Subject: Automatic calf feeder station, four drinking stalls

Hello,

Our dealers want an automatic calf feeder station with four drinking stalls. Calves come in one at a time, are recognised by their ISO 11785 ear tags and drink warm milk made from powder. We expect to sell 150 stations a year and aim for a production cost of about 9,000 euros each.

Calves weigh up to 145 kg. Each stall should be 320 to 400 mm wide inside, at most 1,500 mm long and 60 kg in mass, and take a 500 N sideways push at its entry. The teat must be settable from 720 to 820 mm above the floor. We also want each calf's weight trend.

A portion is half a litre at 40 °C with 160 g of powder per litre. The next one should be ready within 20 seconds, from water at 10 °C. The powder store must hold 50 kg at 0.6 kg/l. Farmers tip in 25 kg sacks, so its edge may be no higher than 1,250 mm. With the lid open, fingers must be kept from moving parts to ISO 13857.

The row may be 4.2 m wide. Equipment outside the stalls has a bay 700 mm wide, 1,000 mm deep and 1,350 mm high when closed, connections included. A service alley 1.5 m deep lies behind the row.

One person must be able to clear the floor under a stall for mucking out, without tools or unplugging anything, pulling with no more than 250 N. The milk path must wash itself.

The barn is damp, dusty and unheated. Mains electrics need IP65. Farms provide a 400 V, 16 A five-pole socket, water up to 6 bar on G3/4 for the mixing equipment and G1/2 at each stall, and a concrete floor for M10 anchors.

Regards,
Product management, calf equipment

The designer's answer:

## What one portion costs in heat

Half a litre raised by 30 K takes 0.5 × 4.19 × 30 = 63 kJ. Making that in 20 s needs 3.1 kW. Four independent mixers would need 12.6 kW, but the socket gives √3 × 400 × 16 = 11 kW. So one mixer serves the stalls in turn, which also saves three mixers, hoppers and boilers against the cost aim.

A 6 kW heater restores the heat in 10.5 s. It sits in a 12 l boiler, so a portion leaves warm at once. At 4 l/min the water runs in within 7.5 s.

## Two stalls on each side of the mixer

With all four stalls on one side, the farthest would stand about 2.8 m from the mixer, at the same spacing. In pairs it stands about 1.6 m away. That shortens the hose that must be washed, so the cabinet goes between two pairs. Over the outer pivot pins the row measures 3.64 m.

## A hopper below 1.25 m

Powder falls, so the hopper is on top, the mixer hangs at the front and the boiler stands behind. The opening's edge comes to 1,133 mm. The hopper is a V with 50 degree walls and holds 87 l to its rim; 50 kg needs 83 l.

Fat powder bridges over a trough. The auger therefore turns a 28-finger acetal wheel that breaks the arch, with no second motor. The wheel's fingers reach to 125 mm below the upper face of the guard grid. ISO 13857 asks for 120 mm behind a 20 mm slot, so the slots are 20 mm wide.

The 44 mm flight on a 16 mm shaft has a 35 mm pitch. It sweeps about 43 cm³ a turn, or some 20 g at four-fifths fill. The 80 g for a portion take four turns, 4.3 s at 56 rpm. The worm gear motor gives 10 N m, 18 at its peak, which puts 22 MPa of shear into the plain shaft. What caked powder demands has to be measured.

A closed chute leads the powder to the jar. A shutter under it opens only while the auger runs, which keeps steam out of the powder.

## One hose for milk, wash water and waste

The 1.3 l jar leaves room for the whirl above half a litre. The calf sucks its milk through a check valve and a pinch valve. A branch between them leads to a reversible hose pump. Run backward, it draws milk or wash water from the jar and sends it to the drain; forward, it pushes the branch's contents out through the teat.

The pump moves 28 mm² × 157 mm = 4.4 ml a turn, or 0.5 l/min at 110 rpm. Its gear motor gives 2 N m against an estimated need below 1 N m. The detergent pump uses the same head, so five identical heads are made for each station.

The pinch valve closes with a 30 N spring, and its coil must pull in against it. The supplier must confirm both.

## A stall that one person can tip

Lifting a stall clear means more than 500 N. Hinging it at the head posts leaves part of the weight on the pins: I estimate 241 N m, which is 196 N at the entry posts 1.23 m away. The stall swings through 90 degrees and lies on two rubber buffers. Its raised head then reaches 1,134 mm into the alley.

Each side is a bent 34 × 2 mm tube with a 28 × 3 mm rail and 12 mm bars. A push of 500 N at the entry would bring 304 close to its yield, so the bent tube, the rail and the cross tubes between the sides are duplex stainless steel 1.4462. The bars are 304. Film-faced plywood closes the lower part. The posts stand 360 mm apart.

Hoses and cables would be stretched if they crossed between stalls high up. All four stalls tip about one line, 50 mm above the floor, so the lines hang down to it and cross there. Tipping then only twists them. Soft ties hold them to wire guides on the posts.

## Weighing the front feet

A platform for the whole calf would have to carry 1.4 kN and would lie where the manure falls. A deck for the front feet carries about 800 N on one 200 kg load cell. Four box tubes under it spread a hoof's load. Overload screws stand 0.8 mm below the tubes; the cell itself gives 0.67 mm at 200 kg. The price is that we weigh a share of the calf, so the trend needs calibration.

## The head and its teat

Each head hangs on four M6 studs in slotted rails. The resting teat's tip is at 808 mm and can go 110 mm down or 40 mm up.

The teat sits on an acetal lever that a drinking calf lifts by up to 12 degrees; a magnet and a reed switch report it. The return spring gives 12.6 N at a 22 mm arm, 277 N mm, so the calf feels about 2 N at the tip, and more as it lifts, plus the teat's weight.

Pump, valves, tag reader and circuit board are mounted on one folded carrier, which is wired on the bench and screwed into the housing from behind.

## Processes for 150 stations

Sheet parts are laser cut and folded from 304 in a few gauges, without part-specific tools. The large hollow skins (base, top, lid and 600 teat housings a year) are rotationally moulded in HDPE; injection tools of that size would weigh on every station. Wet sliding parts are turned or milled acetal. One turned pin serves all eight stall pivots and the stirrer.

Motors, valves, load cells, reader, heater, switchgear and connectors are bought.

## Power, water and safety

A lockable main switch cuts everything but its own supply lead. Behind it are a 30 mA breaker, a contactor for the heater and a 24 V supply for boards, valves and stalls. Opening either cabinet door drops a guard contactor that stops mixer and auger. The control box is welded and gasketed, and hangs above all water in the cabinet. From the cabinet each stall gets one milk hose and one M12 lead.

## Assembly and service

The welded cabinet gets its base and legs, then water parts, boiler, mixer, hopper and auger, jar, doors, top and lid, then the control box and the heater through the rear opening. Each stall frame gets its scale, then its finished head, panels and pivot shoes. Lines are tied last.

For cleaning, the jar lifts off once its lid, on two thumb screws, is away. The heater draws out at the rear, and four thumb screws open each stall's service cover.

## Check against the brief

- **Stall width:** met, 360 mm within 320 to 400.
- **Stall length:** met, 1,338 mm from shoe to foot, of 1,500.
- **Stall mass:** to be weighed against the limit of 60 kg; the budget is 50 kg, my estimate is 54 kg, and the damper comes on top.
- **Teat height:** met, 698 to 848 mm at the tip for the 720 to 820 asked.
- **Row:** met, 3.64 of 4.2 m.
- **Bay:** met when closed, 600 of 700 mm wide, 1,210 of 1,350 mm high and about 850 of 1,000 mm deep over the hanging hoses, the free end of the mains lead apart. The open lid stands higher than the bay.
- **Filling edge:** met, 1,133 mm against 1,250.
- **Powder:** met with little to spare: 87 l, less about 1 l for stirrer, auger and guard, against 83 l. The last sack has to be levelled by hand.
- **Finger guard:** met as drawn, 125 mm behind 20 mm slots, where 120 is asked. Wider slots would need far more, so their drawing must allow no oversize.
- **Portion in 20 s:** heat and dosing fit; stirring time, the powder per turn and the 40 °C at the teat are to be tested.
- **Tipping force and alley:** 196 N estimated for the lift; this and the pull back up are to be tested. The alley is met, 1,134 of 1,500 mm. No tool is needed, and the station's own lines stay plugged in. The farm's water hose to each head isn't in the model yet; it must be flexible and cross at the tilt axis too.
- **Safe tipping:** missed, for the reason given under the weak spots.
- **500 N at the entry:** to be tested. I estimate 200 MPa in the tubes, close to the yield of 304, which would leave no margin. Their duplex 1.4462 yields at about 450 MPa, more than twice the estimate.
- **Weight trend, washing:** to be tested.
- **IP65:** to be tested for the control box; the ratings of mains plug, main switch, heater and mains motors are still to be fixed with their suppliers.
- **Tags:** the reader follows ISO 11785; its range among the steel tubes is to be tested.
- **Socket, water, anchors:** met by the chosen connections: a five-pole 16 A plug, G3/4 with a 2 bar reducer, G1/2 with 10 bar valves at the stalls, and 11 mm holes for M10.
- **Cost:** not costed; parts and labour must be added up against the 9,000 euros before release. The shared mixer, common pump head, common pin and tool-light processes serve it.

Known weak spots: the hoses' low points do not drain by themselves, so the pump must empty them before frost. The cabinet's water inlet and the stalls' rinse inlets and valves stay full, and need a drain or heating that has still to be designed. The tipping stall has no damper and must be guided by hand. If it slips, it can crush someone on either side, so before release each stall needs a damper that slows its fall both ways and keeps the pull within 250 N. Its mounting points, stroke and damping force have to be worked out; the model below doesn't have it yet. The pump driver chips sit in closed boxes, and their temperature is to be tested.

design.py (build123d, millimetres) builds the pieces and their assembly, and ends with product, the parts list, where each made piece names the folder of its shop programs. Its other words: bodies: what moves as one, the first standing still; joins: how the copies of a body hold; joints: a tree, each at 0 in the pose drawn; stops: copies that meet at the end of a range; couples: gears, screws, belts and cables; springs: their two ends; cables: drawn only; order: each copy with the way it comes from, and how far; show: about six seconds of the product at work; stands: false if it is held, hung or bolted down; mounted: what a wall, door or bench holds; slings: cloth or cord fast to two bodies; bends: pressed aside as the other moves; carries: the load of its use; yearly: how many are made in a year; spec: the ratings, loads, sizes and flows of such a product; drives: what moves each axis; tools: tool points with their payload. Part 1 of 6:

FILE: design.py
"""Automatic calf feeder: a mixing cabinet between two pairs of tilting drinking stalls."""

from functools import cache
from math import asin, atan2, ceil, cos, degrees, hypot, pi, radians, sin, sqrt, tan

from build123d import *


UP = (Align.CENTER, Align.CENTER, Align.MIN)
HANG = (Align.CENTER, Align.CENTER, Align.MAX)
CUT, COMMON = Mode.SUBTRACT, Mode.INTERSECT
BACK, FRONT, RIGHT, LEFT, DOWN = Rot(-90, 0, 0), Rot(90, 0, 0), Rot(0, 90, 0), Rot(0, -90, 0), Rot(180, 0, 0)  # where a piece's z points
CLEAR = {3: 3.4, 4: 4.5, 5: 5.5, 6: 6.6, 8: 9, 10: 11}  # ISO 273 medium
PITCH = {3: 0.5, 4: 0.7, 5: 0.8, 6: 1, 8: 1.25, 10: 1.5}
THIN, SKIN, SHEET, PLATE, HEAVY = 1.2, 1.5, 2, 3, 4  # stainless gauges
ROTO_WALL, TOP_WALL, INSERT_HOLE, RIVET_NUT_HOLE, RIVET_NUT_HEAD = 5, 4, 6, 7, 1
SMALL_CLINCH_HOLE, CLINCH_HOLE, BLIND_NUT_HOLE = 5.4, 6.4, 8.7
HOSE_D, HOSE_BORE, PORT_D = 10, 6, 10  # hose 6 x 2 on M10 x 1 fittings
RINSE_D = 8  # polyurethane tube 8 x 6 for 10 bar
PANEL_THREAD, PANEL_HOLE = 22, 22.5  # IEC 60947 mounting hole
SOCKET_THREAD, SOCKET_HOLE, SOCKET_NECK, SOCKET_BACK, LINE_PLUG_L = 16, 16.5, 12, 13, 46.5  # IEC 61076-2-101 M12 connectors
BUMPER_H, BUMPER_HOLE = 4, 5

# The row
STALL_X = (-1590, -1000, 1000, 1590)
CABINET_X, CABINET_Y = -52, -335

# Stall frame: origin on the floor between the head posts, the entry toward -y
STALL_L, STALL_CLEAR = 1230, 360
HOOP_D, RAIL_D, BAR_D = 34, 28, 12
TUBE_WALL, RAIL_WALL, BAR_WALL = 2, 3, 1.2  # a calf's 500 N against an entry post give 200 MPa
POST_X = (STALL_CLEAR + HOOP_D) / 2
HOOP_TOP, HOOP_LEVEL, HOOP_FALL, HOOP_R, HOOP_HEEL = 1095, 445, 24, 100, 12
RAIL_Z, BARS, LEVEL_BARS = 432, 9, 3
BAR_IN, BAR_HOLE = 8, 12.2  # the bars stand in drilled holes
BAR_PITCH = STALL_L / (BARS + 1)
BAR_PLACES = [number * BAR_PITCH for number in range(1, BARS + 1)]
CROSS_DOWN = 36  # along the falling rail
TIE_Z = 90  # lower cross tube
FOOT_W, FOOT_L = 48, 90
PANEL_Z, PANEL_GAP = 15, 2
PANEL_T, KICK_T = 12, 8  # waterproof film-faced plywood, which spans from post to post; polyethylene
PANEL_L, PANEL_H = STALL_L - HOOP_D - 2 * PANEL_GAP, RAIL_Z - RAIL_D / 2 - PANEL_GAP - PANEL_Z
PANEL_MID = PANEL_Z + PANEL_H / 2
TAB_W, TAB_H, TAB_T, TAB_HOLE, TAB_MITRE, PANEL_SCREW_PITCH = 33, 25, 6, 24.5, 32, 260
TAB_Y = (HOOP_D - (PANEL_T + TAB_T) * sin(radians(TAB_MITRE))) / 2 / cos(radians(TAB_MITRE))  # the tab's mitred end lies on the post
PANEL_SCREW_SPAN = STALL_L - 2 * (TAB_Y + TAB_HOLE)
KICK_Y, KICK_W, KICK_H = -492, 378, 390
KICK_PLATE_W, KICK_PLATE_H, KICK_FLANGE, KICK_SCREWS = 136, 220, 35, [(x, z) for x in (-50, 50) for z in (80, 205)]

# Tilt pivot and height rails
TILT_Z, TILT_RANGE, TILT_PIN_D, BUSH_D, BUSH_BORE, BUSH_L = 50, 90, 16, 20, 16.2, 49
SHOE_GAP, SHOE_EAR, SHOE_R, ANCHOR_Y, ANCHOR_IN = BUSH_L + 1, 32, 5, 50, 28  # the anchors stand clear of the side panel
BUSH_COLLAR, BUSH_SHANK = 26, (BUSH_L + HOOP_D) / 2  # the two collars keep the stall between its shoes
BUFFER_D, BUFFER_H, BUFFER_X, BUFFER_Z = 40, 40, 160, 965
BAIL_D, BAIL_OUT, BAIL_Z, BAIL_H, BAIL_R = 5, 17, 126, 150, 7.5
LIFT_DOWN, LIFT_UP = 110, 40
STUD_X, STUD_Z = 151, (270, 470)
GUIDE_W, GUIDE_END, GUIDE_SLOT = 42, 20, 7.5
GUIDE_TRAVEL = STUD_Z[1] - STUD_Z[0] + LIFT_DOWN + LIFT_UP

# Lines to the stalls: a milk hose with the supply lead under it, tied to each hose guide that they pass
STALL_LEAD_D, LINE_TIE_W, LINE_TIE_T = 6, 7, 1.2
LINE_Y, LEAD_DROP = (HOOP_D - BAIL_D - HOSE_D) / 2 + BAIL_OUT - LINE_TIE_T, (HOSE_D + STALL_LEAD_D) / 2
FEED_Z, PASS_IN_Z, PASS_OUT_Z = 215, 168, 255  # where a line enters its own stall, and where an outer stall's line passes the inner one's two posts
LOOP_R, LOOP_OUT = 35, 115  # the service loop between two stalls: its bends, and its lowest point beyond the inner stall's post

# Scale
DECK_W, DECK_L, DECK_Y, DECK_TOP, DECK_SKIRT = 372, 486, -748, 52, 20
MAT_T, MAT_EDGE, MAT_RIBS, MAT_PITCH, MAT_ROW = 6, 4, 18, 20, 30
PEG_D, PEG_BARB, MAT_PEGS = 12, 0.8, [(x, y) for x in (-155, 0, 155) for y in (-224, 224)]  # the mat buttons into the deck
SPINE_W, SPINE_L, SPINE_H = 150, 960, 27  # its flanges catch the cross beams if a blow tips the deck
BLOCK_T, SPREADER_W, SPREADER_L, PAD_W, PAD_L = 8, 46, 100, 130, 60
BEAM_W, BEAM_H, BEAM_WALL, BEAM_L = 30, 20, 1.5, 360  # four box tubes make an H under the deck
BEAM_X, BEAM_Y = (SPREADER_W + BEAM_W) / 2, (BEAM_L + BEAM_W) / 2
OVERLOAD_GAP, STOP_NUT_H, STOP_HEAD_H = 0.8, 6.8, 5.3  # set with a feeler gauge: the cell gives 0.67 at its 200 kg
CELL_L, CELL_W, CELL_SPAN, CELL_BOLTS, CELL_GRIP = 150, 38, 106, 22, 17
CELL_Z = PLATE + BLOCK_T
CELL_H = DECK_TOP - SHEET - BLOCK_T - CELL_Z
CELL_LEAD_Z = CELL_Z + CELL_H / 2

# Head: origin at the middle of the housing's lower rear edge
HEAD_Y, HEAD_Z = -HEAVY / 2 - SHEET, 360
HOUSING_W, HOUSING_H, TOWER_D, HOUSING_R = 330, 750, 130, 12
KNEE_Z, NOSE_Z, APRON_D = 287, 115, 481
TEAT_Z, RECESS_MOUTH, RECESS_FLOOR, RECESS_DEPTH, TEAT_HOLE = 460, 190, 120, 90, 50
LAMP_Y = -55
OPENING_W, OPENING_H, OPENING_R, CARRIER_MID = 250, 690, 8, 370  # service opening
BUTTON_Y, BUTTON_Z = -90, 620  # training button
WEB_Y, CARRIER_W, CARRIER_BACK, CARRIER_H = -30, 244, 326, 670
CARRIER_SCREWS = [(x, z) for x in (-143, 143) for z in (60, 680)]
COVER_W, COVER_H, COVER_D, COVER_WALL, COVER_DRAFT = 262, 712, 27.5, 2.5, 5  # inside sizes
COVER_Y, COVER_PLAY = SHEET + 0.5, 0.1  # allowances for the trimmed rim and the formed wall
COVER_BOLTS, COVER_SEAL_T = (200, 300), 3
PUMP_AT, PINCH_AT, RINSE_AT, FROST_AT = (-70, 150), (40, 260), (90, 260), (-62, 215)
LIGHT_AT, NOZZLE_AT, NOSE_THREAD = (-40, 478), (40, 478), 8
PINCH_D, PINCH_BOLTS, PINCH_STROKE, RINSE_BOLTS, ANTENNA_BOLTS = 24, 44, 6, 20, 210
PINCH_COIL_D, PINCH_COIL_L = 38, 70  # the pinch valve's tubular solenoid
SLOT_Z, SLOT_L, SLOT_W = 690, 156, 16  # cable slot
SALIVA_IN, SALIVA_D, SALIVA_BORE, SALIVA_HOSE_D, SALIVA_OUT = 30, 14, 10, 16, (0, -80)  # the recess drains through a closed hose, which is narrowest at its mouth
DRAIN_DOWN = 235  # both drains end in the spine, behind the kick panel
MILK_IN, PUMP_OUT, WATER_IN, POWER_IN, CELL_IN = (40, -26), (20, -22), (90, -26), (135, -70), (135, -110)  # in the housing's floor
FLOOR_HOLES = {12.5: [PUMP_OUT], SOCKET_HOLE: [MILK_IN, SALIVA_OUT, POWER_IN, CELL_IN], 21.5: [WATER_IN]}  # drains, M16 gland, sockets and G1/2 inlet
G12, G34, G112 = 20.955, 26.441, 47.803  # ISO 228 pipe threads G1/2, G3/4 and G1 1/2

# Teat holder: origin on its pivot
PIVOT_Y, PIVOT_Z, PIVOT_D, TEAT_DROOP = -10, 407, 6, 6
HOLDER_W, HOLDER_T, HOLDER_H, HOLDER_HEEL, HOLDER_BORE = 44, 12, 120, 31, 6.2
RETURN_ARM, RETURN_SEAT, RETURN_SPIGOT = 22, 12, 7.1  # a spring in front of the heel returns the teat with 270 to 360 N mm
RETURN_D, RETURN_WIRE, RETURN_COILS, RETURN_FREE = 10, 0.9, 8, 35
RETURN_Z = PIVOT_Z - RETURN_ARM
RETURN_L = PIVOT_Y - WEB_Y + (RETURN_ARM - RETURN_D / 2) * tan(radians(TEAT_DROOP))
TEAT_ARM, STOP_ARM, MAGNET_ARM, MAGNET_SEAT = 55, 95, 110, 10.2
MAGNET_X = 8  # its pole faces one end of the reed
FORK_W = HOLDER_W + 1 + 2 * SHEET
BRIDGE_Y, BRIDGE_Z, REED_BOLTS, REED_T = 2 * PIVOT_Y - WEB_Y, 510, 16, 6.5
NIPPLE_THREAD, COLLAR_D, COLLAR_L, SPIGOT_D, SPIGOT_L, NIPPLE_TAIL = 18, 36, 28, 16, 20, 21
COLLAR_THREAD, COLLAR_CORE, COLLAR_STOP, COLLAR_LIP, TEAT_SEAT = 30, 28.4, 8, 4, 21  # M30 x 1.5; on its stop the collar squeezes the teat's flange by a sixth
TEAT_D, TEAT_L, TEAT_FLANGE_D, TEAT_FLANGE_T = 24, 102, 28, 3.6
KEY_D, KEY_UP, KEY_IN = 3, 14, 6  # the dowel that clocks the nipple

# Hose pump: origin on the sheet that carries it
PUMP_W, PUMP_H, PUMP_FLOOR, PUMP_LEDGE, TRACK_R, WELL_R = 80, 34, 4, 20, 30, 27
HOSE_Z, HOSE_R, HOSE_GRIP = 27, TRACK_R - HOSE_D / 2, 9.5
SQUEEZED = 3.4  # the hose's two walls, less 15%
ROLLER_D, ROLLER_W, ROLLER_STUD_D, ROLLER_STUD_L, ROLLER_SHANK = 16, 11, 6, 16, 8  # ISO 7063 cam follower KR 16
ROLLER_R = TRACK_R - SQUEEZED - ROLLER_D / 2
ROTOR_L, ROTOR_W, ROTOR_T, ROTOR_Z = 51, 20, 10, 11
GEAR_BOSS, GEAR_PCD, GEAR_SHAFT, GEAR_L = 25, 35, 8, 117
PUMP_LID_T, PUMP_LID_SCREWS = 3, [(-31, -31), (-31, 31)]

# Boards and the places of their keyed plugs
BOARD_T, BOARD_LIFT, BOARD_EDGE, MID_POST_X = 1.6, 8, 4.5, -10
STALL_BOARD, STALL_BOARD_Z = (160, 80), 600
STALL_PLUGS = {"pump": (-62, -32), "pinch": (-45, -32), "reader": (-22, -32), "lamp": (0, -32), "button": (16, -32), "cell": (37, -32), "supply": (60, -32),
               "frost": (-62, 32), "light": (-40, 32), "reed": (36, 32), "rinse": (60, 32)}
STALL_BOX, STALL_BOX_D, STALL_BOX_WALL, STALL_LID_T, STALL_BOX_BOLTS, BOSS_H = (180, 120), 49, 2.5, 6, (166, 106), 7
STALL_ENTRY, STALL_ENTRY_Z = (144, 16), 37
MAIN_BOARD, MAIN_BOARD_AT = (210, 100), (50, 70)
MAIN_PLUGS = {"stall 1": (-85, 42), "stall 2": (-65, 42), "stall 3": (-45, 42), "stall 4": (-25, 42), "valve": (16, 42), "meter": (30, 42), "boiler": (44, 42), "doser": (60, 42), "shutter": (86, 42),
              "powder": (-80, -42), "supply": (-60, -42), "relays": (-25, -42), "door 1": (10, -42), "door 2": (0, -42), "keypad": (23, -42), "level": (37, -42), "probe": (52, -42)}

# Cabinet: origin in the middle of the base's upper face, the doors toward -y
CAB_W, CAB_D, CAB_H, CAB_R = 600, 700, 1210, 55
LEG_D, LEG_H, LEG_X, LEG_Y, BASE_H = 40, 95, 252, 255, 65
LEG_L = LEG_H + BASE_H - ROTO_WALL
SHELL_W, SHELL_D, SHELL_H, SHELL_R = 590, 690, 948, 50
INNER_W, FACE_Y = SHELL_W - 2 * THIN, -SHELL_D / 2
SLOPE_Y, SLOPE, TOP_T, EDGE_R = -228, 30, 25, 7
TOP_Z = SHELL_H + TOP_T
CREASE_Y = SLOPE_Y - TOP_T * tan(radians(SLOPE / 2))
LID_FRONT, LID_T, LID_R, GASKET_T, LID_RANGE = -205, 30, 10, 3, 105
LID_Z = TOP_Z + GASKET_T
GROOVE_W, GROOVE_DEEP, GASKET_H = 8, 3, 8
CROWN_FOOT, CROWN_TOP = (440, -180, 200), (130, -168, -100)  # width, front, back
CROWN_H = CAB_H - LEG_H - BASE_H - LID_Z
HINGE_X, HINGE_BOLTS, HINGE_OUT, HINGE_Z = 170, 36, 6, TOP_Z + GASKET_T / 2
HINGE_Y = CAB_D / 2 + RIVET_NUT_HEAD + HINGE_OUT
THROAT_LIP, STAY_Y, STAY_D, STAY_BEND, STAY_GRIP = 18, 30, 3, 20, 10  # the open lid leans past its dead centre on a cord, so its hinges pass no moment
HINGE_LOW, HINGE_HIGH = (TOP_T + GASKET_T) / 2, (LID_T + GASKET_T) / 2
FLAP_W, FLAP_L, FLAP_NECK, FLAP_TAB, FLAP_PIN_D, FLAP_PIN_UP, CURL_R = 385, 125, 15, 36, 4, 20, 2.2
KNUCKLE_X, KNUCKLE_W, KNUCKLE_D, KNUCKLE_H, KNUCKLE_BOLTS = 130, 55, 20, 28, 20
KNUCKLE_BACK, KNUCKLE_R = 6, 3.2  # the wall behind the pin is the open flap's stop
KEYPAD, KEYPAD_T, KEYPAD_DOWN, KEYPAD_BOLTS = (350, 90), 6, 62, (334, 74)
DOOR_IN, DOOR_OUT, DOOR_LOW, DOOR_HIGH, DOOR_R, DOOR_GAP = 36, 240, 38, 665, 45, 2
LATCH_X, LATCH_Z, LATCH_D, NOTCH_R = 52, 616, 62, 42
SWITCH_X, SWITCH_Z, SWITCH_D, KNOB_D, SWITCH_THREAD = 184, 815, 90, 66, 50
FLAT_IN = 1  # two flats on their threads keep latch and main switch from turning in the shell
DOOR_PIVOT_OUT, DOOR_PIVOT_BACK, DOOR_RAIL_H, DOOR_EYE, DOOR_THROAT = 16, 15, 400, 7, 24  # hidden goose-neck hinges
DOOR_X, DOOR_Y, DOOR_Z = DOOR_OUT + DOOR_PIVOT_OUT, FACE_Y + DOOR_PIVOT_BACK, (DOOR_LOW + DOOR_HIGH) / 2
JAMB = (DOOR_PIVOT_BACK - THIN, DOOR_PIVOT_OUT)
DOOR_RANGE = 90 + degrees(atan2(*JAMB) - asin(DOOR_EYE / hypot(*JAMB)))  # the goose-necks meet the jamb
TONGUE_BACK, TONGUE_W, KEEPER_X, LATCH_PLAY = 20, 20, (-88, 118), 0.5
SPRING_T, SPRING_W, SPRING_UP, SPRING_FREE = 0.5, 20, 170, 15  # the leaf that sets the unlatched doors 10 ajar
REAR_GAP, REAR_W, SILL_H, REAR_LOW, REAR_HIGH = 420, 480, 125, 115, 940
REAR_SCREWS = [(x, z) for x in (-225, 225) for z in (160, 530, 900)]
PAN_FLANGE, PAN_INSET = 22, 55
WALL_Y, WALL_H = -192, 640  # bulkhead's front face
EARTH_AT = (10, 182)
INTERLOCK, INTERLOCK_T, INTERLOCK_GRIP, INTERLOCK_BOLTS = (36, 26), 13, 4, 22  # either door, once open, cuts mixer and auger
INTERLOCK_X, ACTUATOR_X, INTERLOCK_Z = 21, 54, 110
SWITCH_LINE_X, SWITCH_LINE_Z, CLIP_Y, CLIP_ARM, CLIP_BAND, MAINS_D = 270, (580, 615), (170, 20), 14, 1.2, 12  # the two cables to the main switch
CLIP_STUDS = (SWITCH_LINE_Z[1] - SWITCH_LINE_Z[0], CLIP_Y[0] - CLIP_Y[1])
DUCT_Y, DUCT_Z, DUCT_W, DUCT_D, DUCT_L = 262, 130, 60, 40, 370  # wiring duct on the right wall

# Hopper and auger
HOPPER_W, HOPPER_L, HOPPER_Y, HOPPER_SLOPE, TROUGH_R, RIM_W, END_RIM_W = 500, 430, 30, 50, 25, 35, 25
AUGER_Z, AUGER_D, FLIGHT_W, FLIGHT_T, FLIGHT_PITCH, FLIGHT_TURNS = 430, 16, 14, 3, 35, 14.5
HOPPER_FRONT, HOPPER_BACK = HOPPER_Y - HOPPER_L / 2, HOPPER_Y + HOPPER_L / 2
RIM_Z = SHELL_H - AUGER_Z
RIM_SCREWS = [(x, y) for x in (-272, 272) for y in (-170, 170)]
FINGERS, FINGER_W, STIRRER_Y, STIRRER_Z, STIRRER_T = 28, 12, 15.5, 173, 8  # two fingers at least are in the flight
HUB_D, HUB_FLANGE, HUB_FLANGE_T, HUB_PCD = 28, 64, 5, 48  # the hub runs on a stall's tilt pin, over the length of its bush
STIRRER_R = FINGERS * FLIGHT_PITCH / (2 * pi)
GRID_DOWN, GRID_BOLTS, GRID_SLOT, GRID_PITCH, GRID_ROW, GRID_H = 60, (434, 320), 20, 26, 126, 26
GRID_W, GRID_L = HOPPER_W - 2 * THROAT_LIP - 6, HOPPER_L - 2 * THROAT_LIP - 6  # it lifts out through the top's throat
POWDER_X, POWDER_Y, POWDER_THREAD, POWDER_OUT = -100, 150, 18, 48  # the powder sensor calls for a refill at the last 2.5 kg
AUGER_BORE, AUGER_FLANGE, AUGER_PCD, JOURNAL_BORE = 48, 100, 84, 16.2
OUTLET_L, OUTLET_D, OUTLET_END, OUTLET_FOOT, OUTLET_FLAT, OUTLET_FLAT_L, DROP_D, BEARING_L = 109, 70, 15, 17, 30, 56, 32, 20
LIMITER_D = 8.5  # steel sleeves take the screws' load off the outlet's flange
WORM_W, WORM_GRIP, WORM_HUB, CROSS_PIN_D, CROSS_PIN_IN = 55, 52, 18, 5, 9
AUGER_END = HOPPER_BACK + BEARING_L + WORM_W + WORM_HUB
AUGER_L = AUGER_END - HOPPER_FRONT + OUTLET_L

# Mixer: origin on the shelf's upper face
MIXER_Y, MIXER_Z, SHELF_W, SHELF_STUDS = -262, 142, 128, [(x, z) for x in (-53, 53) for z in (-35, -75)]
SUMP_D, SUMP_H, SUMP_BORE, SUMP_FLOOR, SUMP_PORT_Z, SUMP_PCD = 84, 48, 60, 20, 13, 64
MOTOR_BOSS, MOTOR_PCD, MIXER_SHAFT, IMPELLER_Z = 40, 100, 10, 56
SEAT_D, SEAT_L, JAR_FOOT_D, JAR_FOOT_T, RING_GROOVE_D, RING_GROOVE_W = 70, 10, 80, 4, 66.6, 2.7  # the jar plugs into the sump on an O-ring 66 x 2, and lifts off by hand
JAR_Z, JAR_PROFILE = SUMP_H + JAR_FOOT_T, [(SUMP_BORE / 2, 0), (40, 0), (65, 140)]  # 1.3 l, for a portion of 0.5 l and its whirl
WELL_D, WELL_X = 8, 24  # the outlet lies under the floor, so the jar drains dry
SUMP_FLAT, SUMP_FLAT_H, SENSOR_Z = 41, 38, 29  # the electrode falls dry with 7 mm of milk still over the well
SUMP_PORTS = {name: Rot(0, 0, turn) * Pos(SUMP_FLAT, 0, z) * RIGHT * Rot(0, 0, 30) for name, turn, z in (("milk", 0, SUMP_PORT_Z), ("level", 30, SENSOR_Z), ("probe", -30, SENSOR_Z))}
SHIELD_W, SHIELD_EAR, SHIELD_PORTS, RIM_SEAL_H = 136, 27, [(-40, -18), (-40, 18)], 5
SHIELD_Z = JAR_Z + 1 + JAR_PROFILE[-1][1] + 0.8 * RIM_SEAL_H
SHIELD_SCREWS = [(x, 16) for x in (-55, 55)]
CHUTE_D, CHUTE_BORE, CHUTE_GAP = 38, 35, 0.5  # a closed way from the powder outlet to the shutter
SHUTTER_X, SHUTTER_D, SHUTTER_SWING, SOLENOID_D, SOLENOID_L, SOLENOID_BOLTS = 90, 46, 30, 34, 22, 26  # open only while the auger runs
SHUTTER_Z = SHEET + CHUTE_GAP
CHUTE_LOW, CHUTE_HIGH = SHUTTER_Z + SKIN + CHUTE_GAP, AUGER_Z - OUTLET_FLAT - CHUTE_GAP - MIXER_Z - SHIELD_Z
DOSER_AT, CAN_AT = (-140, 505), (-118, -268)

# Boiler, water and milk lines
# Half a litre runs in in 7.5 s, and 6 kW make up its heat in 11 s
BOILER_X, BOILER_Y, BOILER_Z, BOILER_D, BOILER_L, JACKET_T = -150, 25, 208, 220, 330, 13  # so high that the heater draws out over the connection plate
BOILER_FOOT, BOILER_STUDS = 32, (140, 372)
HEATER_DOWN, BOSS_D, BOSS_L, SOCKET_D, SOCKET_L = 40, 60, 18, 18, 12
BOILER_IN, BOILER_OUT, BOILER_PROBE, BOILER_DRAIN = (48, -80), (0, 92), (0, 45), (-40, -90)
ROD_D, ROD_UP = 12, 8  # a stay from end to end: the seams bear 30 MPa while water flows, 100 when the safety valve lifts
SAFETY_Z, DRAIN_AT = 20, (-10, 30)
INLET_X, INLET_Z, WATER_Y = -190, 40, 305
LINE_X, MANIFOLD_Z, GLAND_Z, MAINS_X = (60, 90, 120, 150), 95, 55, 190
MANIFOLD_X, MANIFOLD_L, MANIFOLD_W, MANIFOLD_H, MANIFOLD_BOLTS = 105, 140, 25, 40, [(-30, 12), (30, 12)]
WALL_HOLES = {"milk": (130, MANIFOLD_Z), "mixer": (90, 30), "water": (BOILER_X, BOILER_Z + BOILER_OUT[1]), "level": (80, MIXER_Z + SENSOR_Z), "probe": (86, 215),
              "doors": (170, 30), "shutter": (130, 280), "keypad": (225, 600)}

# Control box: origin in the middle of its back, z toward its cover, y down
# It hangs behind the hopper, above all water, and passes straight through the rear opening; welded and gasketed to IP65
BOX_Y, BOX_Z, BOX_W, BOX_H, BOX_D, BOX_LIP = 260, 740, 360, 300, 76, 20
BOX_FACE = (BOX_W + 2 * BOX_LIP, BOX_H + 2 * BOX_LIP)
BOX_GASKET_T, BOX_COVER_Z, BOX_BOLTS = 3, BOX_D + 2, (320, 270)
BOX_COVER_SCREWS = [(x, side * (BOX_H / 2 + 12)) for x in (-110, 110) for side in (-1, 1)] + [(side * (BOX_W / 2 + 12), y) for side in (-1, 1) for y in (-90, 90)]
DIN_AT, DIN_L = (40, -70), 260
DIN_X = {"breaker": 132, "contactor": 72, "guard": 38, "mixer": 18, "auger": -2, "auger fuse": -22, "fuse": -42, "terminals": -69}
SUPPLY_AT, SUPPLY_W, SUPPLY_L, SUPPLY_H, SUPPLY_EAR = (-140, -10), 62, 196, 31, 12
WINDOW, WINDOW_BOLTS = (86, 76), (60, 64)  # the breaker is tested and reset from outside
ENTRY_W, ENTRY_D, ENTRY_X, ENTRY_Z = 230, 54, 45, 38
ENTRIES = {**{name: (MAIN_BOARD_AT[0] + x, 28 if y > 0 else 42) for name, (x, y) in MAIN_PLUGS.items() if name not in ("supply", "relays")},
           "mains": (148, 56), "heater": (DIN_X["contactor"], 56), "mixer": (DIN_X["mixer"], 56), "auger": (DIN_X["auger"], 56), "earth": (-58, 56)}


# Sketches that several pieces share
def folded(points, thickness, radius, plane=Plane.XZ):
    """Section of a bent sheet. The points run along one face, the metal lies to their left; radius is inside the bends."""
    near = [Vector(*p) for p in points]
    ways = [(b - a).normalized() for a, b in zip(near, near[1:])]
    lefts = [Vector(-w.Y, w.X) for w in ways]
    far = [p + (a + b) * (thickness / (1 + a.dot(b))) for p, a, b in zip(near, lefts[:1] + lefts, lefts + lefts[-1:])]
    radii = radius if isinstance(radius, list) else [radius] * (len(points) - 2)
    with BuildSketch(plane) as section:
        with BuildLine():
            Polyline(*near, *far[::-1], close=True)
        make_face()
        for k, r in enumerate(radii, 1):
            inner, outer = (far[k], near[k]) if ways[k - 1].cross(ways[k]).Z > 0 else (near[k], far[k])
            fillet(section.vertices().sort_by_distance(inner)[0], r)
            fillet(section.vertices().sort_by_distance(outer)[0], r + thickness)
    return section.sketch


def outline(points, plane=Plane.XZ):
    """A closed outline; on the XZ plane, the half section (r, z) of a round piece."""
    with BuildSketch(plane) as section:
        with BuildLine():
            Polyline(*points, close=True)
        make_face()
    return section.sketch


def circles(d, places, plane=Plane.XY):
    with BuildSketch(plane) as holes:
        with Locations(*places):
            Circle(d / 2)
    return holes.sketch


def rounded(w, h, r, at=(0, 0), plane=Plane.XY):
    with BuildSketch(plane) as plate:
        with Locations(at):
            RectangleRounded(w, h, r)
    return plate.sketch


def hexagon(across_flats, z=0):
    with BuildSketch(Plane.XY.offset(z)) as flats:
        RegularPolygon(across_flats / 2, 6, major_radius=False)
    return flats.sketch


def flatted(d, across_flats, at=(0, 0), plane=Plane.XY):
    with BuildSketch(plane) as section:
        with Locations(at):
            Circle(d / 2)
            Rectangle(across_flats, 2 * d, mode=COMMON)
    return section.sketch


def corners(w, h):
    return [(x * w / 2, y * h / 2) for x in (-1, 1) for y in (-1, 1)]


def pair(span, at=(0, 0)):
    return [(at[0] - span / 2, at[1]), (at[0] + span / 2, at[1])]


def bolt_circle(d, count=4, start=45):
    return [(d / 2 * cos(radians(start + k * 360 / count)), d / 2 * sin(radians(start + k * 360 / count))) for k in range(count)]


def channel(w, h):
    """Outer face of a U that opens upward."""
    return [(-w / 2, h), (-w / 2, 0), (w / 2, 0), (w / 2, h)]


def drilling(d, depth):
    """What a twist drill takes out below z = 0."""
    with BuildPart() as hole:
        revolve(outline([(0, 0), (d / 2, 0), (d / 2, -depth), (0, -depth - 0.3 * d)]))
    return hole.part


CENTRE = [(0, 0)]
CELL_HOLES = [(0, -CELL_BOLTS / 2), (0, CELL_BOLTS / 2)]
LEGS = corners(2 * LEG_X, 2 * LEG_Y)
COVER_POSTS = [(x, CARRIER_MID + z) for x, z in corners(*COVER_BOLTS)]
HINGE_HOLES = [x for side in (-1, 1) for x, _ in pair(HINGE_BOLTS, (side * HINGE_X, 0))]
CONSOLE = Pos(0, CREASE_Y, TOP_Z) * Rot(SLOPE, 0, 0)
FLAP = CONSOLE * Pos(0, FLAP_PIN_UP, KEYPAD_T + BUMPER_H - CURL_R)
KNUCKLE_HOLES = [p for side in (-1, 1) for p in pair(KNUCKLE_BOLTS, (side * KNUCKLE_X, FLAP.position.Y))]
STAY_FOOT, STAY_HEAD = Pos(THROAT_LIP - HOPPER_W / 2, STAY_Y, SHELL_H + TOP_T / 2) * RIGHT * Rot(0, 0, 90), Pos(0, STAY_Y, LID_Z) * DOWN * Rot(0, 0, -90)
RECESS_LEAN = atan2((RECESS_MOUTH - RECESS_FLOOR) / 2, RECESS_DEPTH)
SALIVA = Plane((0, SALIVA_IN - TOWER_D, TEAT_Z - RECESS_MOUTH / 2 + SALIVA_IN * tan(RECESS_LEAN)), z_dir=(0, -sin(RECESS_LEAN), cos(RECESS_LEAN)))


# Stall frame
def hoop_height(back):
    """Height of the hoop's centre line at that distance from the head post."""
    return HOOP_TOP - max(back - HOOP_LEVEL, 0) * tan(radians(HOOP_FALL))


def make_hoop():
    with BuildPart() as hoop:
        with BuildLine(Plane.YZ) as path:
            FilletPolyline((0, HOOP_HEEL), (0, HOOP_TOP), (-HOOP_LEVEL, HOOP_TOP), (-STALL_L, hoop_height(STALL_L)), (-STALL_L, HEAVY), radius=HOOP_R)
        with BuildSketch(Plane.XY.offset(HOOP_HEEL)):
            Circle(HOOP_D / 2)
            Circle(HOOP_D / 2 - TUBE_WALL, mode=CUT)
        sweep(path=path.line)
        extrude(circles(BUSH_D, [(0, TILT_Z)], Plane.YZ), HOOP_D, both=True, mode=CUT)  # seat of the tilt bush
        with Locations(*[(0, -back, hoop_height(back)) for back in BAR_PLACES]):
            Cylinder(BAR_HOLE / 2, HOOP_D, align=HANG, mode=CUT)
    return hoop.part


def coped_tube(span):
    """A tube along x that fits between two hoops whose axes lie along z, span apart."""
    with BuildPart() as tube:
        with BuildSketch(Plane.YZ):
            Circle(RAIL_D / 2)
            Circle(RAIL_D / 2 - RAIL_WALL, mode=CUT)
        extrude(amount=span / 2 - 12, both=True)
        extrude(circles(HOOP_D, pair(span)), RAIL_D, both=True, mode=CUT)
    return tube.part


def make_middle_rail():
    with BuildPart() as rail:
        add(coped_tube(STALL_L))
        extrude(circles(BAR_HOLE, [(back - STALL_L / 2, 0) for back in BAR_PLACES]), RAIL_D, mode=CUT)
    return rail.part


def make_cross_tube():
    return coped_tube(2 * POST_X)


BAR_FOOT = RAIL_Z + RAIL_D / 2 - BAR_IN


def hoop_underside(back):
    return hoop_height(back) - HOOP_D / 2 / cos(radians(HOOP_FALL if back > HOOP_LEVEL else 0))


def make_bar(number):
    with BuildPart() as bar:
        Cylinder(BAR_D / 2, round(hoop_underside(number * BAR_PITCH) + BAR_IN - BAR_FOOT), align=UP)
        Hole(BAR_D / 2 - BAR_WALL)
    return bar.part


def make_foot():
    with BuildPart() as foot:
        extrude(rounded(FOOT_W, FOOT_L, 3), HEAVY)
        Hole(4)  # drains the hoop
    return foot.part


def make_panel_tab():
    slant = TAB_T / 2 * tan(radians(TAB_MITRE))
    with BuildPart() as tab:
        extrude(outline([(-slant, 0), (TAB_W, 0), (TAB_W, TAB_T), (slant, TAB_T)], Plane.YZ), TAB_H / 2, both=True)
        extrude(circles(6, [(0, TAB_HOLE)]), TAB_T, mode=CUT)
    return tab.part


def make_hose_guide():
    """A bail behind a head post, to which the lines are tied; origin on the post, at its lower leg."""
    with BuildPart() as guide:
        with BuildLine(Plane.YZ) as path:
            FilletPolyline((0, 0), (BAIL_OUT, 0), (BAIL_OUT, BAIL_H), (0, BAIL_H), radius=BAIL_R)
        sweep(circles(BAIL_D, CENTRE, Plane.XZ), path=path.line)
    return guide.part


def make_side_panel():
    with BuildPart() as panel:
        extrude(rounded(PANEL_L, PANEL_H, 4), PANEL_T)
        extrude(circles(7, corners(PANEL_SCREW_SPAN, PANEL_SCREW_PITCH)), PANEL_T, mode=CUT)
    return panel.part


def make_kick_panel():
    with BuildPart() as panel:
        extrude(rounded(KICK_W, KICK_H, 4, (0, PANEL_Z + KICK_H / 2)), KICK_T)
        for x, _ in pair(SPINE_W - PLATE) + CENTRE:  # notches over the spine and the load cell's lead
            extrude(rounded(14, 2 * SPINE_H + 8, 6, (x, 0)), KICK_T, mode=CUT)
        extrude(circles(7, KICK_SCREWS), KICK_T, mode=CUT)
    return panel.part


def make_kick_plate():
    """An upright channel behind the kick panel; y is up."""
    with BuildPart() as plate:
        extrude(folded(channel(-KICK_PLATE_W, -KICK_FLANGE), PLATE, HEAVY, Plane.XZ.offset(-PLATE - KICK_PLATE_H / 2)), KICK_PLATE_H / 2, both=True)
        extrude(rounded(70, 165, 15, (0, 100)), -PLATE, mode=CUT)
        extrude(circles(CLEAR[6], KICK_SCREWS), -PLATE, mode=CUT)
    return plate.part


def make_height_rail():
    with BuildPart() as rail:
        with BuildSketch():
            with Locations((STALL_CLEAR / 2 - GUIDE_W / 2 - STUD_X, 0)):
                RectangleRounded(GUIDE_W, GUIDE_TRAVEL + 2 * GUIDE_END, 3)
            SlotOverall(GUIDE_TRAVEL + 6, GUIDE_SLOT, rotation=90, mode=CUT)
        extrude(amount=HEAVY / 2, both=True)
    return rail.part


def make_buffer_lug():
    """x runs toward the post that it is welded to; the buffer stands on its -z face."""
    reach = POST_X - sqrt(HOOP_D**2 - HEAVY**2) / 2 - BUFFER_X
    with BuildPart() as lug:
        extrude(rounded(2 * reach, 56, 4), -BLOCK_T)
        CounterSinkHole(CLEAR[8] / 2, 9, counter_sink_angle=90)
    return lug.part


def make_spine():
    with BuildPart() as spine:
        extrude(folded(channel(SPINE_W, TIE_Z + 25), PLATE, HEAVY), SPINE_L, both=True)
        with BuildSketch(Plane.YZ):
            Polygon((-10, 0), (-10, SPINE_H), (25, TIE_Z - 20), (25, TIE_Z + 25), (-60, TIE_Z + 25), (KICK_Y + 30, SPINE_H), (-SPINE_L, SPINE_H), (-SPINE_L, 0), align=None)
            with Locations((0, TIE_Z)):
                Circle(RAIL_D / 2 + 0.15, mode=CUT)
        extrude(amount=SPINE_W, both=True, mode=COMMON)
        extrude(circles(90, [(0, -y) for y in (80, 190, 300, 410, 845)]), PLATE, mode=CUT)  # drains
        extrude(circles(12, [(0, DECK_Y + CELL_SPAN + y) for _, y in CELL_HOLES]), PLATE, mode=CUT)  # under the load cell's screws
    return spine.part


def make_shoe():
    with BuildPart() as shoe:
        extrude(folded(channel(SHOE_GAP + 2 * HEAVY, 2 * TILT_Z), HEAVY, SHOE_R), SHOE_EAR, both=True)
        with BuildSketch(Plane.YZ) as ears:
            Polygon((-SHOE_EAR, 0), (SHOE_EAR, 0), (SHOE_EAR, 22), (16, TILT_Z + 15), (-16, TILT_Z + 15), (-SHOE_EAR, 22), align=None)
            fillet(ears.vertices().group_by(Axis.Y)[-1], 14)
            with Locations((0, TILT_Z)):
                Circle(TILT_PIN_D / 2 + 0.1, mode=CUT)
        extrude(amount=SHOE_GAP, both=True, mode=COMMON)
        Box(28, 2 * ANCHOR_Y, HEAVY, align=UP)
        for y in (-ANCHOR_Y, ANCHOR_Y):
            extrude(rounded(2 * ANCHOR_IN + 6, 26, 3, (ANCHOR_IN / 2, y)), HEAVY)
            extrude(circles(CLEAR[10], [(ANCHOR_IN, y)]), HEAVY, mode=CUT)
    return shoe.part


def make_tilt_bush():
    with BuildPart() as bush:
        Cylinder(BUSH_D / 2 + 0.04, BUSH_SHANK, align=UP)
        chamfer(bush.edges().sort_by(Axis.Z)[0], 0.8)
        extrude(circles(BUSH_COLLAR, CENTRE, Plane.XY.offset(BUSH_SHANK)), BUSH_L - BUSH_SHANK)
        Hole(BUSH_BORE / 2)
    return bush.part


E_CLIPS = {6: (5, 11, 0.7), 16: (12, 23, 1.3)}  # DIN 6799 by pin: groove, outside, thickness
PINS = {"tilt": (TILT_PIN_D, SHOE_GAP + 2 * HEAVY + 0.4), "holder": (PIVOT_D, FORK_W + 0.4), "door": (PIVOT_D, HEAVY + 1.6 + PLATE + 0.4)}  # size, grip


def make_pin(use):
    d, grip = PINS[use]
    groove, _, clip = E_CLIPS[d]
    r, head, end = d / 2 - (0 if use == "holder" else 0.05), d / 2 + 2, -grip - clip - d / 4 - 1
    with BuildPart() as pin:
        revolve(outline([(0, d / 4), (head, d / 4), (head, 0), (r, 0), (r, end + 0.6), (r - 0.6, end), (0, end)]))
        revolve(outline([(groove / 2, -grip), (d, -grip), (d, -grip - clip - 0.05), (groove / 2, -grip - clip - 0.05)]), mode=CUT)
    return pin.part


# Scale
def make_cell_pad():
    with BuildPart() as pad:
        extrude(rounded(PAD_W, PAD_L, 4), BLOCK_T)
        extrude(circles(8, CELL_HOLES), BLOCK_T, mode=CUT)
    return pad.part


def make_spreader():
    with BuildPart() as spreader:
        extrude(rounded(SPREADER_W, SPREADER_L, 4), -BLOCK_T)
        with Locations(*CELL_HOLES):
            CounterSinkHole(CLEAR[8] / 2, 9, counter_sink_angle=90)
    return spreader.part


def make_deck_beam():
    with BuildPart() as beam:
        with BuildSketch(Plane.YZ):
            RectangleRounded(BEAM_W, BEAM_H, 2 * BEAM_WALL)
            RectangleRounded(BEAM_W - 2 * BEAM_WALL, BEAM_H - 2 * BEAM_WALL, BEAM_WALL, mode=CUT)
        extrude(amount=BEAM_L / 2, both=True)
    return beam.part


def make_deck():
    """Drawn upside down, as it is folded."""
    with BuildPart() as deck:
        extrude(folded(channel(DECK_W, DECK_SKIRT), SHEET, SHEET), DECK_L / 2 - 3 * SHEET, both=True)
        extrude(folded(channel(DECK_L, DECK_SKIRT), SHEET, SHEET, Plane.YZ), DECK_W / 2 - 3 * SHEET, both=True)
        with BuildSketch():
            SlotCenterToCenter(CELL_BOLTS, 20, rotation=90)  # over the load cell's screws
        extrude(amount=SHEET, mode=CUT)
        extrude(circles(PEG_D, MAT_PEGS), SHEET, mode=CUT)
    return deck.part


def make_mat():
    with BuildPart() as mat:
        extrude(rounded(DECK_W - 2 * MAT_EDGE, DECK_L - 2 * MAT_EDGE, 8), MAT_T - 2)
        with BuildSketch(Plane.XY.offset(MAT_T - 2)):
            with GridLocations(MAT_PITCH, MAT_ROW, MAT_RIBS, (DECK_L - 3 * MAT_EDGE) // MAT_ROW):
                Rectangle(MAT_PITCH - 6, MAT_ROW - 3)
        extrude(amount=2, taper=30)
        extrude(circles(PEG_D, MAT_PEGS), -SHEET)
        with Locations(*[(x, y, -SHEET) for x, y in MAT_PEGS]):
            Cone(PEG_D / 2 - 1, PEG_D / 2 + PEG_BARB, 5, align=HANG)
    return mat.part


# Head
@cache
def housing_body(inset):
    """The housing's outside, or with inset the room in it."""
    with BuildPart() as body:
        with BuildSketch(Plane.YZ) as side:
            Polygon((0, 0), (0, HOUSING_H), (-TOWER_D, HOUSING_H), (-TOWER_D, KNEE_Z), (-APRON_D, NOSE_Z), (-APRON_D, 0), align=None)
            if inset:
                offset(amount=-inset, kind=Kind.INTERSECTION)
            knee, *outer = side.vertices().sort_by_distance((-TOWER_D, KNEE_Z, 0))
            fillet(outer, HOUSING_R + 2 - inset)
            fillet(side.vertices().sort_by_distance(knee)[0], HOUSING_R + inset)
        extrude(amount=HOUSING_W / 2 - inset, both=True)
        fillet(body.faces().filter_by(Axis.X).edges(), HOUSING_R - inset)
        mouth, depth = RECESS_MOUTH / 2 + inset / cos(RECESS_LEAN), RECESS_DEPTH + inset
        with Locations(Pos(0, -TOWER_D, TEAT_Z) * BACK):
            Cone(mouth, mouth - depth * tan(RECESS_LEAN), depth, align=UP, mode=CUT)
        rims = lambda: body.edges().filter_by(GeomType.CIRCLE).filter_by(lambda e: e.radius > TEAT_HOLE).sort_by(Axis.Y)
        fillet(rims()[0], EDGE_R - inset)
        fillet(rims()[-1], EDGE_R + inset)
    return body.part


def make_teat_housing():
    with BuildPart() as housing:
        add(housing_body(0))
        add(housing_body(ROTO_WALL), mode=CUT)
        extrude(rounded(OPENING_W, OPENING_H, OPENING_R, (0, CARRIER_MID), Plane.XZ), ROTO_WALL, mode=CUT)
        extrude(circles(INSERT_HOLE, CARRIER_SCREWS, Plane.XZ), ROTO_WALL, mode=CUT)
        floor = Plane.XZ.offset(TOWER_D - RECESS_DEPTH)
        extrude(circles(TEAT_HOLE, [(0, TEAT_Z)], floor), -ROTO_WALL, mode=CUT)
        extrude(circles(NOSE_THREAD + 2, [LIGHT_AT, NOZZLE_AT], floor), -ROTO_WALL, mode=CUT)
        extrude(circles(SALIVA_D, CENTRE, SALIVA), 2 * ROTO_WALL, both=True, mode=CUT)
        extrude(circles(PANEL_HOLE, [(0, LAMP_Y)], Plane.XY.offset(HOUSING_H)), -ROTO_WALL, mode=CUT)
        extrude(circles(PANEL_HOLE, [(BUTTON_Y, BUTTON_Z)], Plane.YZ.offset(HOUSING_W / 2)), -ROTO_WALL, mode=CUT)
        for d, places in FLOOR_HOLES.items():
            extrude(circles(d, places), ROTO_WALL, mode=CUT)
    return housing.part


CARRIER_STUDS = [(x, z) for x in (-STUD_X, STUD_X) for z in STUD_Z]
ANTENNA_SCREWS = pair(ANTENNA_BOLTS, (0, TEAT_Z))
STALL_BOX_SCREWS = [(x, STALL_BOARD_Z + z) for x, z in corners(*STALL_BOX_BOLTS)]


def pump_holes(at):
    return [(at[0] + x, at[1] + z) for x, z in bolt_circle(GEAR_PCD)]


def make_carrier():
    web, side, rim = WEB_Y - SHEET, CARRIER_W / 2, CARRIER_BACK / 2
    holes = [(CLEAR[5], CARRIER_SCREWS), (6, CARRIER_STUDS), (TEAT_HOLE, [(0, TEAT_Z)]), (NOSE_THREAD, [LIGHT_AT, NOZZLE_AT]), (SMALL_CLINCH_HOLE, [*COVER_POSTS, FROST_AT]),
             (BUMPER_HOLE, [(0, PIVOT_Z + STOP_ARM)]), (GEAR_BOSS + 0.3, [PUMP_AT]), (PINCH_D + 0.5, [PINCH_AT]), (RETURN_SPIGOT, [(0, RETURN_Z)]),
             (CLEAR[4], [*pump_holes(PUMP_AT), *pair(PINCH_BOLTS, PINCH_AT), *pair(RINSE_BOLTS, RINSE_AT), *ANTENNA_SCREWS, *STALL_BOX_SCREWS])]
    with BuildPart() as carrier:
        extrude(folded([(-rim, 0), (-side, 0), (-side, web), (side, web), (side, 0), (rim, 0)], SHEET, SHEET, Plane.XY.offset(CARRIER_MID)), CARRIER_H / 2, both=True)
        for d, places in holes:
            extrude(circles(d, places, Plane.XZ), TOWER_D, both=True, mode=CUT)
        extrude(rounded(SLOT_L, SLOT_W, 7, (0, SLOT_Z), Plane.XZ), TOWER_D, mode=CUT)
    return carrier.part


def make_holder_fork():
    reach = PIVOT_Y - WEB_Y
    with BuildPart() as fork:
        extrude(folded(channel(FORK_W, reach + 10), SHEET, SHEET), 11, both=True)
        extrude(circles(PIVOT_D + 0.1, [(0, reach)], Plane.YZ), FORK_W, both=True, mode=CUT)
    return fork.part


REED_Z = PIVOT_Z + MAGNET_ARM


def make_stop_bridge():
    side, high = HOLDER_W / 2 + 6, BRIDGE_Y - WEB_Y
    with BuildPart() as bridge:
        extrude(folded([(-side - 20, 0), (-side, 0), (-side, high), (side, high), (side, 0), (side + 20, 0)], PLATE, PLATE), 17, both=True)
        extrude(circles(3, pair(REED_BOLTS, (0, BRIDGE_Z - REED_Z))), 2 * high, mode=CUT)
        extrude(circles(BUMPER_HOLE, [(0, BRIDGE_Z - PIVOT_Z - STOP_ARM)]), 2 * high, mode=CUT)
    return bridge.part


def make_teat_holder():
    """y runs up from the pivot, z toward the calf."""
    with BuildPart() as holder:
        extrude(rounded(HOLDER_W, HOLDER_H + HOLDER_HEEL, 3, (0, (HOLDER_H - HOLDER_HEEL) / 2)), HOLDER_T / 2, both=True)
        extrude(circles(NIPPLE_THREAD + 0.5, [(0, TEAT_ARM)]), HOLDER_T, both=True, mode=CUT)
        extrude(circles(MAGNET_SEAT, [(MAGNET_X, MAGNET_ARM)], Plane.XY.offset(-HOLDER_T / 2)), 3, mode=CUT)
        extrude(circles(3, [(MAGNET_X, MAGNET_ARM)]), HOLDER_T, both=True, mode=CUT)
        extrude(circles(KEY_D - 0.05, [(0, TEAT_ARM + KEY_UP)], Plane.XY.offset(HOLDER_T / 2)), -KEY_IN, mode=CUT)
        extrude(circles(RETURN_SEAT, [(0, -RETURN_ARM)]), HOLDER_T, mode=CUT)
        extrude(circles(HOLDER_BORE, CENTRE, Plane.YZ), HOLDER_W, both=True, mode=CUT)
    return holder.part


def make_return_spring():
    return make_sleeve(RETURN_D, RETURN_D - 2 * RETURN_WIRE, RETURN_L)


NIPPLE_NOSE = [(SPIGOT_D / 2 - 1.5, COLLAR_L + SPIGOT_L), (SPIGOT_D / 2, COLLAR_L + SPIGOT_L - 4), (SPIGOT_D / 2, TEAT_SEAT), (COLLAR_THREAD / 2 - 1, TEAT_SEAT),
               (COLLAR_THREAD / 2, TEAT_SEAT - 1), (COLLAR_THREAD / 2, COLLAR_STOP), (COLLAR_D / 2, COLLAR_STOP)]
NIPPLE_BACK = [(NIPPLE_THREAD / 2 - 1, -NIPPLE_TAIL), (NIPPLE_THREAD / 2, 1 - NIPPLE_TAIL), (NIPPLE_THREAD / 2, 0), (COLLAR_D / 2, 0)]

def make_teat_nipple():
    with BuildPart() as nipple:
        revolve(outline([(0, COLLAR_L + SPIGOT_L), *NIPPLE_NOSE, *NIPPLE_BACK[::-1], (0, -NIPPLE_TAIL)]))
        Hole((PORT_D - 1) / 2)
        extrude(circles(PORT_D, CENTRE, Plane.XY.offset(-NIPPLE_TAIL)), 11, mode=CUT)
        extrude(circles(KEY_D + 0.1, [(0, KEY_UP)]), KEY_IN, mode=CUT)
    return nipple.part


COLLAR_RELIEF, COLLAR_THREAD_END = [(COLLAR_THREAD / 2 + 0.25, z) for z in (COLLAR_STOP, COLLAR_STOP + 3.5)], TEAT_SEAT + 0.5
COLLAR_THROAT = [(COLLAR_CORE / 2, COLLAR_L - COLLAR_LIP), (TEAT_D / 2 + 0.1, COLLAR_L - COLLAR_LIP), (TEAT_D / 2 + 0.1, COLLAR_L)]


def make_teat_collar():
    """The union nut that holds the teat against a calf's pull; it has the nipple's origin."""
    threaded = [(COLLAR_THREAD / 2, COLLAR_RELIEF[1][1]), (COLLAR_THREAD / 2, COLLAR_THREAD_END), (COLLAR_CORE / 2, COLLAR_THREAD_END)]
    with BuildPart() as collar:
        revolve(outline([*COLLAR_RELIEF, *threaded, *COLLAR_THROAT, (COLLAR_D / 2 - 1, COLLAR_L), (COLLAR_D / 2, COLLAR_L - 1), (COLLAR_D / 2, COLLAR_STOP)]))
    return collar.part


@cache
def cover_body(out, below=0):
    """The service cover's inside, or with out its outside; below lengthens it past the rim."""
    grow = 2 * out / cos(radians(COVER_DRAFT)) + 2 * below * tan(radians(COVER_DRAFT))
    with BuildPart() as body:
        extrude(rounded(COVER_W + grow, COVER_H + grow, 16 + grow / 2, plane=Plane.XY.offset(-below)), COVER_D + out + below, taper=COVER_DRAFT)
        fillet(body.edges().group_by(Axis.Z)[-1], 8 + out)
    return body.part


def make_service_cover():
    with BuildPart() as cover:
        add(cover_body(COVER_WALL))
        add(cover_body(0), mode=CUT)
        extrude(circles(5, corners(*COVER_BOLTS)), 2 * COVER_D, mode=CUT)
    return cover.part


# Hose pump
def make_pump_body():
    with BuildPart() as body:
        extrude(rounded(PUMP_W, PUMP_W, 6), PUMP_H)
        extrude(circles(2 * TRACK_R, CENTRE, Plane.XY.offset(PUMP_LEDGE)), PUMP_H, mode=CUT)
        extrude(circles(HOSE_GRIP, pair(2 * HOSE_R, (0, HOSE_Z)), Plane.YZ), PUMP_W, mode=CUT)  # the hose's two ways out
        extrude(circles(2 * WELL_R, CENTRE, Plane.XY.offset(PUMP_FLOOR)), PUMP_H, mode=CUT)
        Hole(GEAR_BOSS / 2 + 0.15)
        with Locations(*[(x, y, PUMP_FLOOR) for x, y in bolt_circle(GEAR_PCD)]):
            CounterSinkHole(CLEAR[4] / 2, 4.5, counter_sink_angle=90)
        extrude(circles(4, PUMP_LID_SCREWS, Plane.XY.offset(PUMP_H)), -11, mode=CUT)
        extrude(circles(3.3, PUMP_LID_SCREWS), PUMP_H, mode=CUT)
        extrude(circles(5, [(0, ROTOR_Z + ROTOR_T / 2)], Plane.YZ), PUMP_W, mode=CUT)  # for the set screw's key
    return body.part


ROLLERS = [(0, -ROLLER_R), (0, ROLLER_R)]


def make_pump_rotor():
    with BuildPart() as rotor:
        with BuildSketch():
            SlotOverall(ROTOR_L, ROTOR_W, rotation=90)
        extrude(amount=ROTOR_T)
        Hole(GEAR_SHAFT / 2)
        extrude(circles(ROLLER_STUD_D, ROLLERS), ROTOR_T, mode=CUT)
        extrude(circles(4, [(0, ROTOR_T / 2)], Plane.YZ), ROTOR_W, mode=CUT)
    return rotor.part


def make_pump_lid():
    with BuildPart() as lid:
        extrude(rounded(PUMP_W, PUMP_W, 6), PUMP_LID_T)
        extrude(circles(CLEAR[4], PUMP_LID_SCREWS), PUMP_LID_T, mode=CUT)
    return lid.part


# Boards
def board_holes(size):
    holes = corners(size[0] - 2 * BOARD_EDGE, size[1] - 2 * BOARD_EDGE)
    return holes + [(MID_POST_X, y) for _, y in holes[:2]]


def bare_board(size):
    with BuildPart() as board:
        Box(*size, BOARD_T, align=UP)
        extrude(circles(3.2, board_holes(size)), BOARD_T, mode=CUT)
    return board.part


def make_stall_board():
    return bare_board(STALL_BOARD)


def make_main_board():
    return bare_board(MAIN_BOARD)


# Cabinet body
LEG_THREAD_L, LEG_BORE = 25, 24


def make_leg():
    with BuildPart() as leg:
        Cylinder(LEG_D / 2, LEG_L, align=UP)
        chamfer(leg.edges().filter_by(GeomType.CIRCLE), 1.5)
        Cylinder(LEG_BORE / 2, LEG_L - LEG_THREAD_L, align=UP, mode=CUT)
        Hole(5)
    return leg.part


@cache
def base_body(inset):
    with BuildPart() as body:
        extrude(rounded(CAB_W - 2 * inset, CAB_D - 2 * inset, CAB_R - inset, plane=Plane.XY.offset(-inset)), 2 * inset - BASE_H)
        fillet(body.faces().filter_by(Axis.Z).edges(), EDGE_R - inset)
    return body.part


def make_base():
    with BuildPart() as base:
        add(base_body(0))
        add(base_body(ROTO_WALL), mode=CUT)
        extrude(circles(LEG_D + 0.5, LEGS, Plane.XY.offset(-BASE_H)), ROTO_WALL, mode=CUT)
        extrude(circles(CLEAR[10], LEGS), -ROTO_WALL, mode=CUT)
    return base.part


def door_outline(side, inset, plane):
    """The opening for the left (-1) or right (1) door, or with inset the door."""
    with BuildSketch(plane) as door:
        with Locations((side * (DOOR_IN + DOOR_OUT) / 2, DOOR_Z)):
            RectangleRounded(DOOR_OUT - DOOR_IN - 2 * inset, DOOR_HIGH - DOOR_LOW - 2 * inset, DOOR_R - inset)
        if side > 0:
            with Locations((LATCH_X, LATCH_Z)):
                SlotCenterPoint((0, NOTCH_R), (0, 0), 2 * (NOTCH_R + inset), mode=CUT)
            fillet(door.vertices().sort_by_distance((LATCH_X + NOTCH_R, DOOR_HIGH, 0))[0], 20 - inset)
            fillet(door.vertices().sort_by_distance((DOOR_IN, LATCH_Z - NOTCH_R, 0))[0], 10 - inset)
    return door.sketch


def make_shell():
    y, front = SHELL_D / 2, Plane.XZ.offset(-FACE_Y)
    with BuildPart() as block:
        extrude(rounded(SHELL_W, SHELL_D, SHELL_R), SHELL_H)
        split(bisect_by=Plane(Pos(0, SLOPE_Y, SHELL_H) * Rot(SLOPE, 0, 0)), keep=Keep.BOTTOM)
        with Locations((0, y, 0)):
            Box(REAR_GAP, 20, SHELL_H, align=UP, mode=CUT)
    walls = block.faces().filter_by(lambda f: abs(f.normal_at().Z) < 0.1 and (f.center().Y < 0 or abs(f.center().X) > REAR_GAP / 2 + 1))
    with BuildPart() as shell:
        add(Solid.thicken(Shell(walls), -THIN))
        for side in (-1, 1):
            extrude(door_outline(side, 0, front), -THIN, mode=CUT)
        extrude(flatted(PANEL_HOLE, PANEL_THREAD - 2 * FLAT_IN + 0.2, (LATCH_X, LATCH_Z), front), -THIN, mode=CUT)
        extrude(flatted(SWITCH_THREAD + 0.5, SWITCH_THREAD - 2 * FLAT_IN + 0.2, (SWITCH_X, SWITCH_Z), front), -THIN, mode=CUT)
        extrude(circles(CLINCH_HOLE, REAR_SCREWS, Plane.XZ.offset(-y)), THIN, mode=CUT)
    return shell.part


FLOOR_STUDS = [(BOILER_X + x, BOILER_Y + y) for x, y in corners(*BOILER_STUDS)]


def make_floor_pan():
    with BuildPart() as pan:
        extrude(folded(channel(INNER_W, PAN_FLANGE), SHEET, SHEET), SHELL_D / 2 - PAN_INSET, both=True)
        extrude(rounded(INNER_W - 6 * SHEET, SHELL_D - 2 * THIN - 1, SHELL_R - 2), SHEET)
        extrude(circles(CLEAR[10], LEGS), SHEET, mode=CUT)
        extrude(circles(6, [*FLOOR_STUDS, EARTH_AT]), SHEET, mode=CUT)
    return pan.part
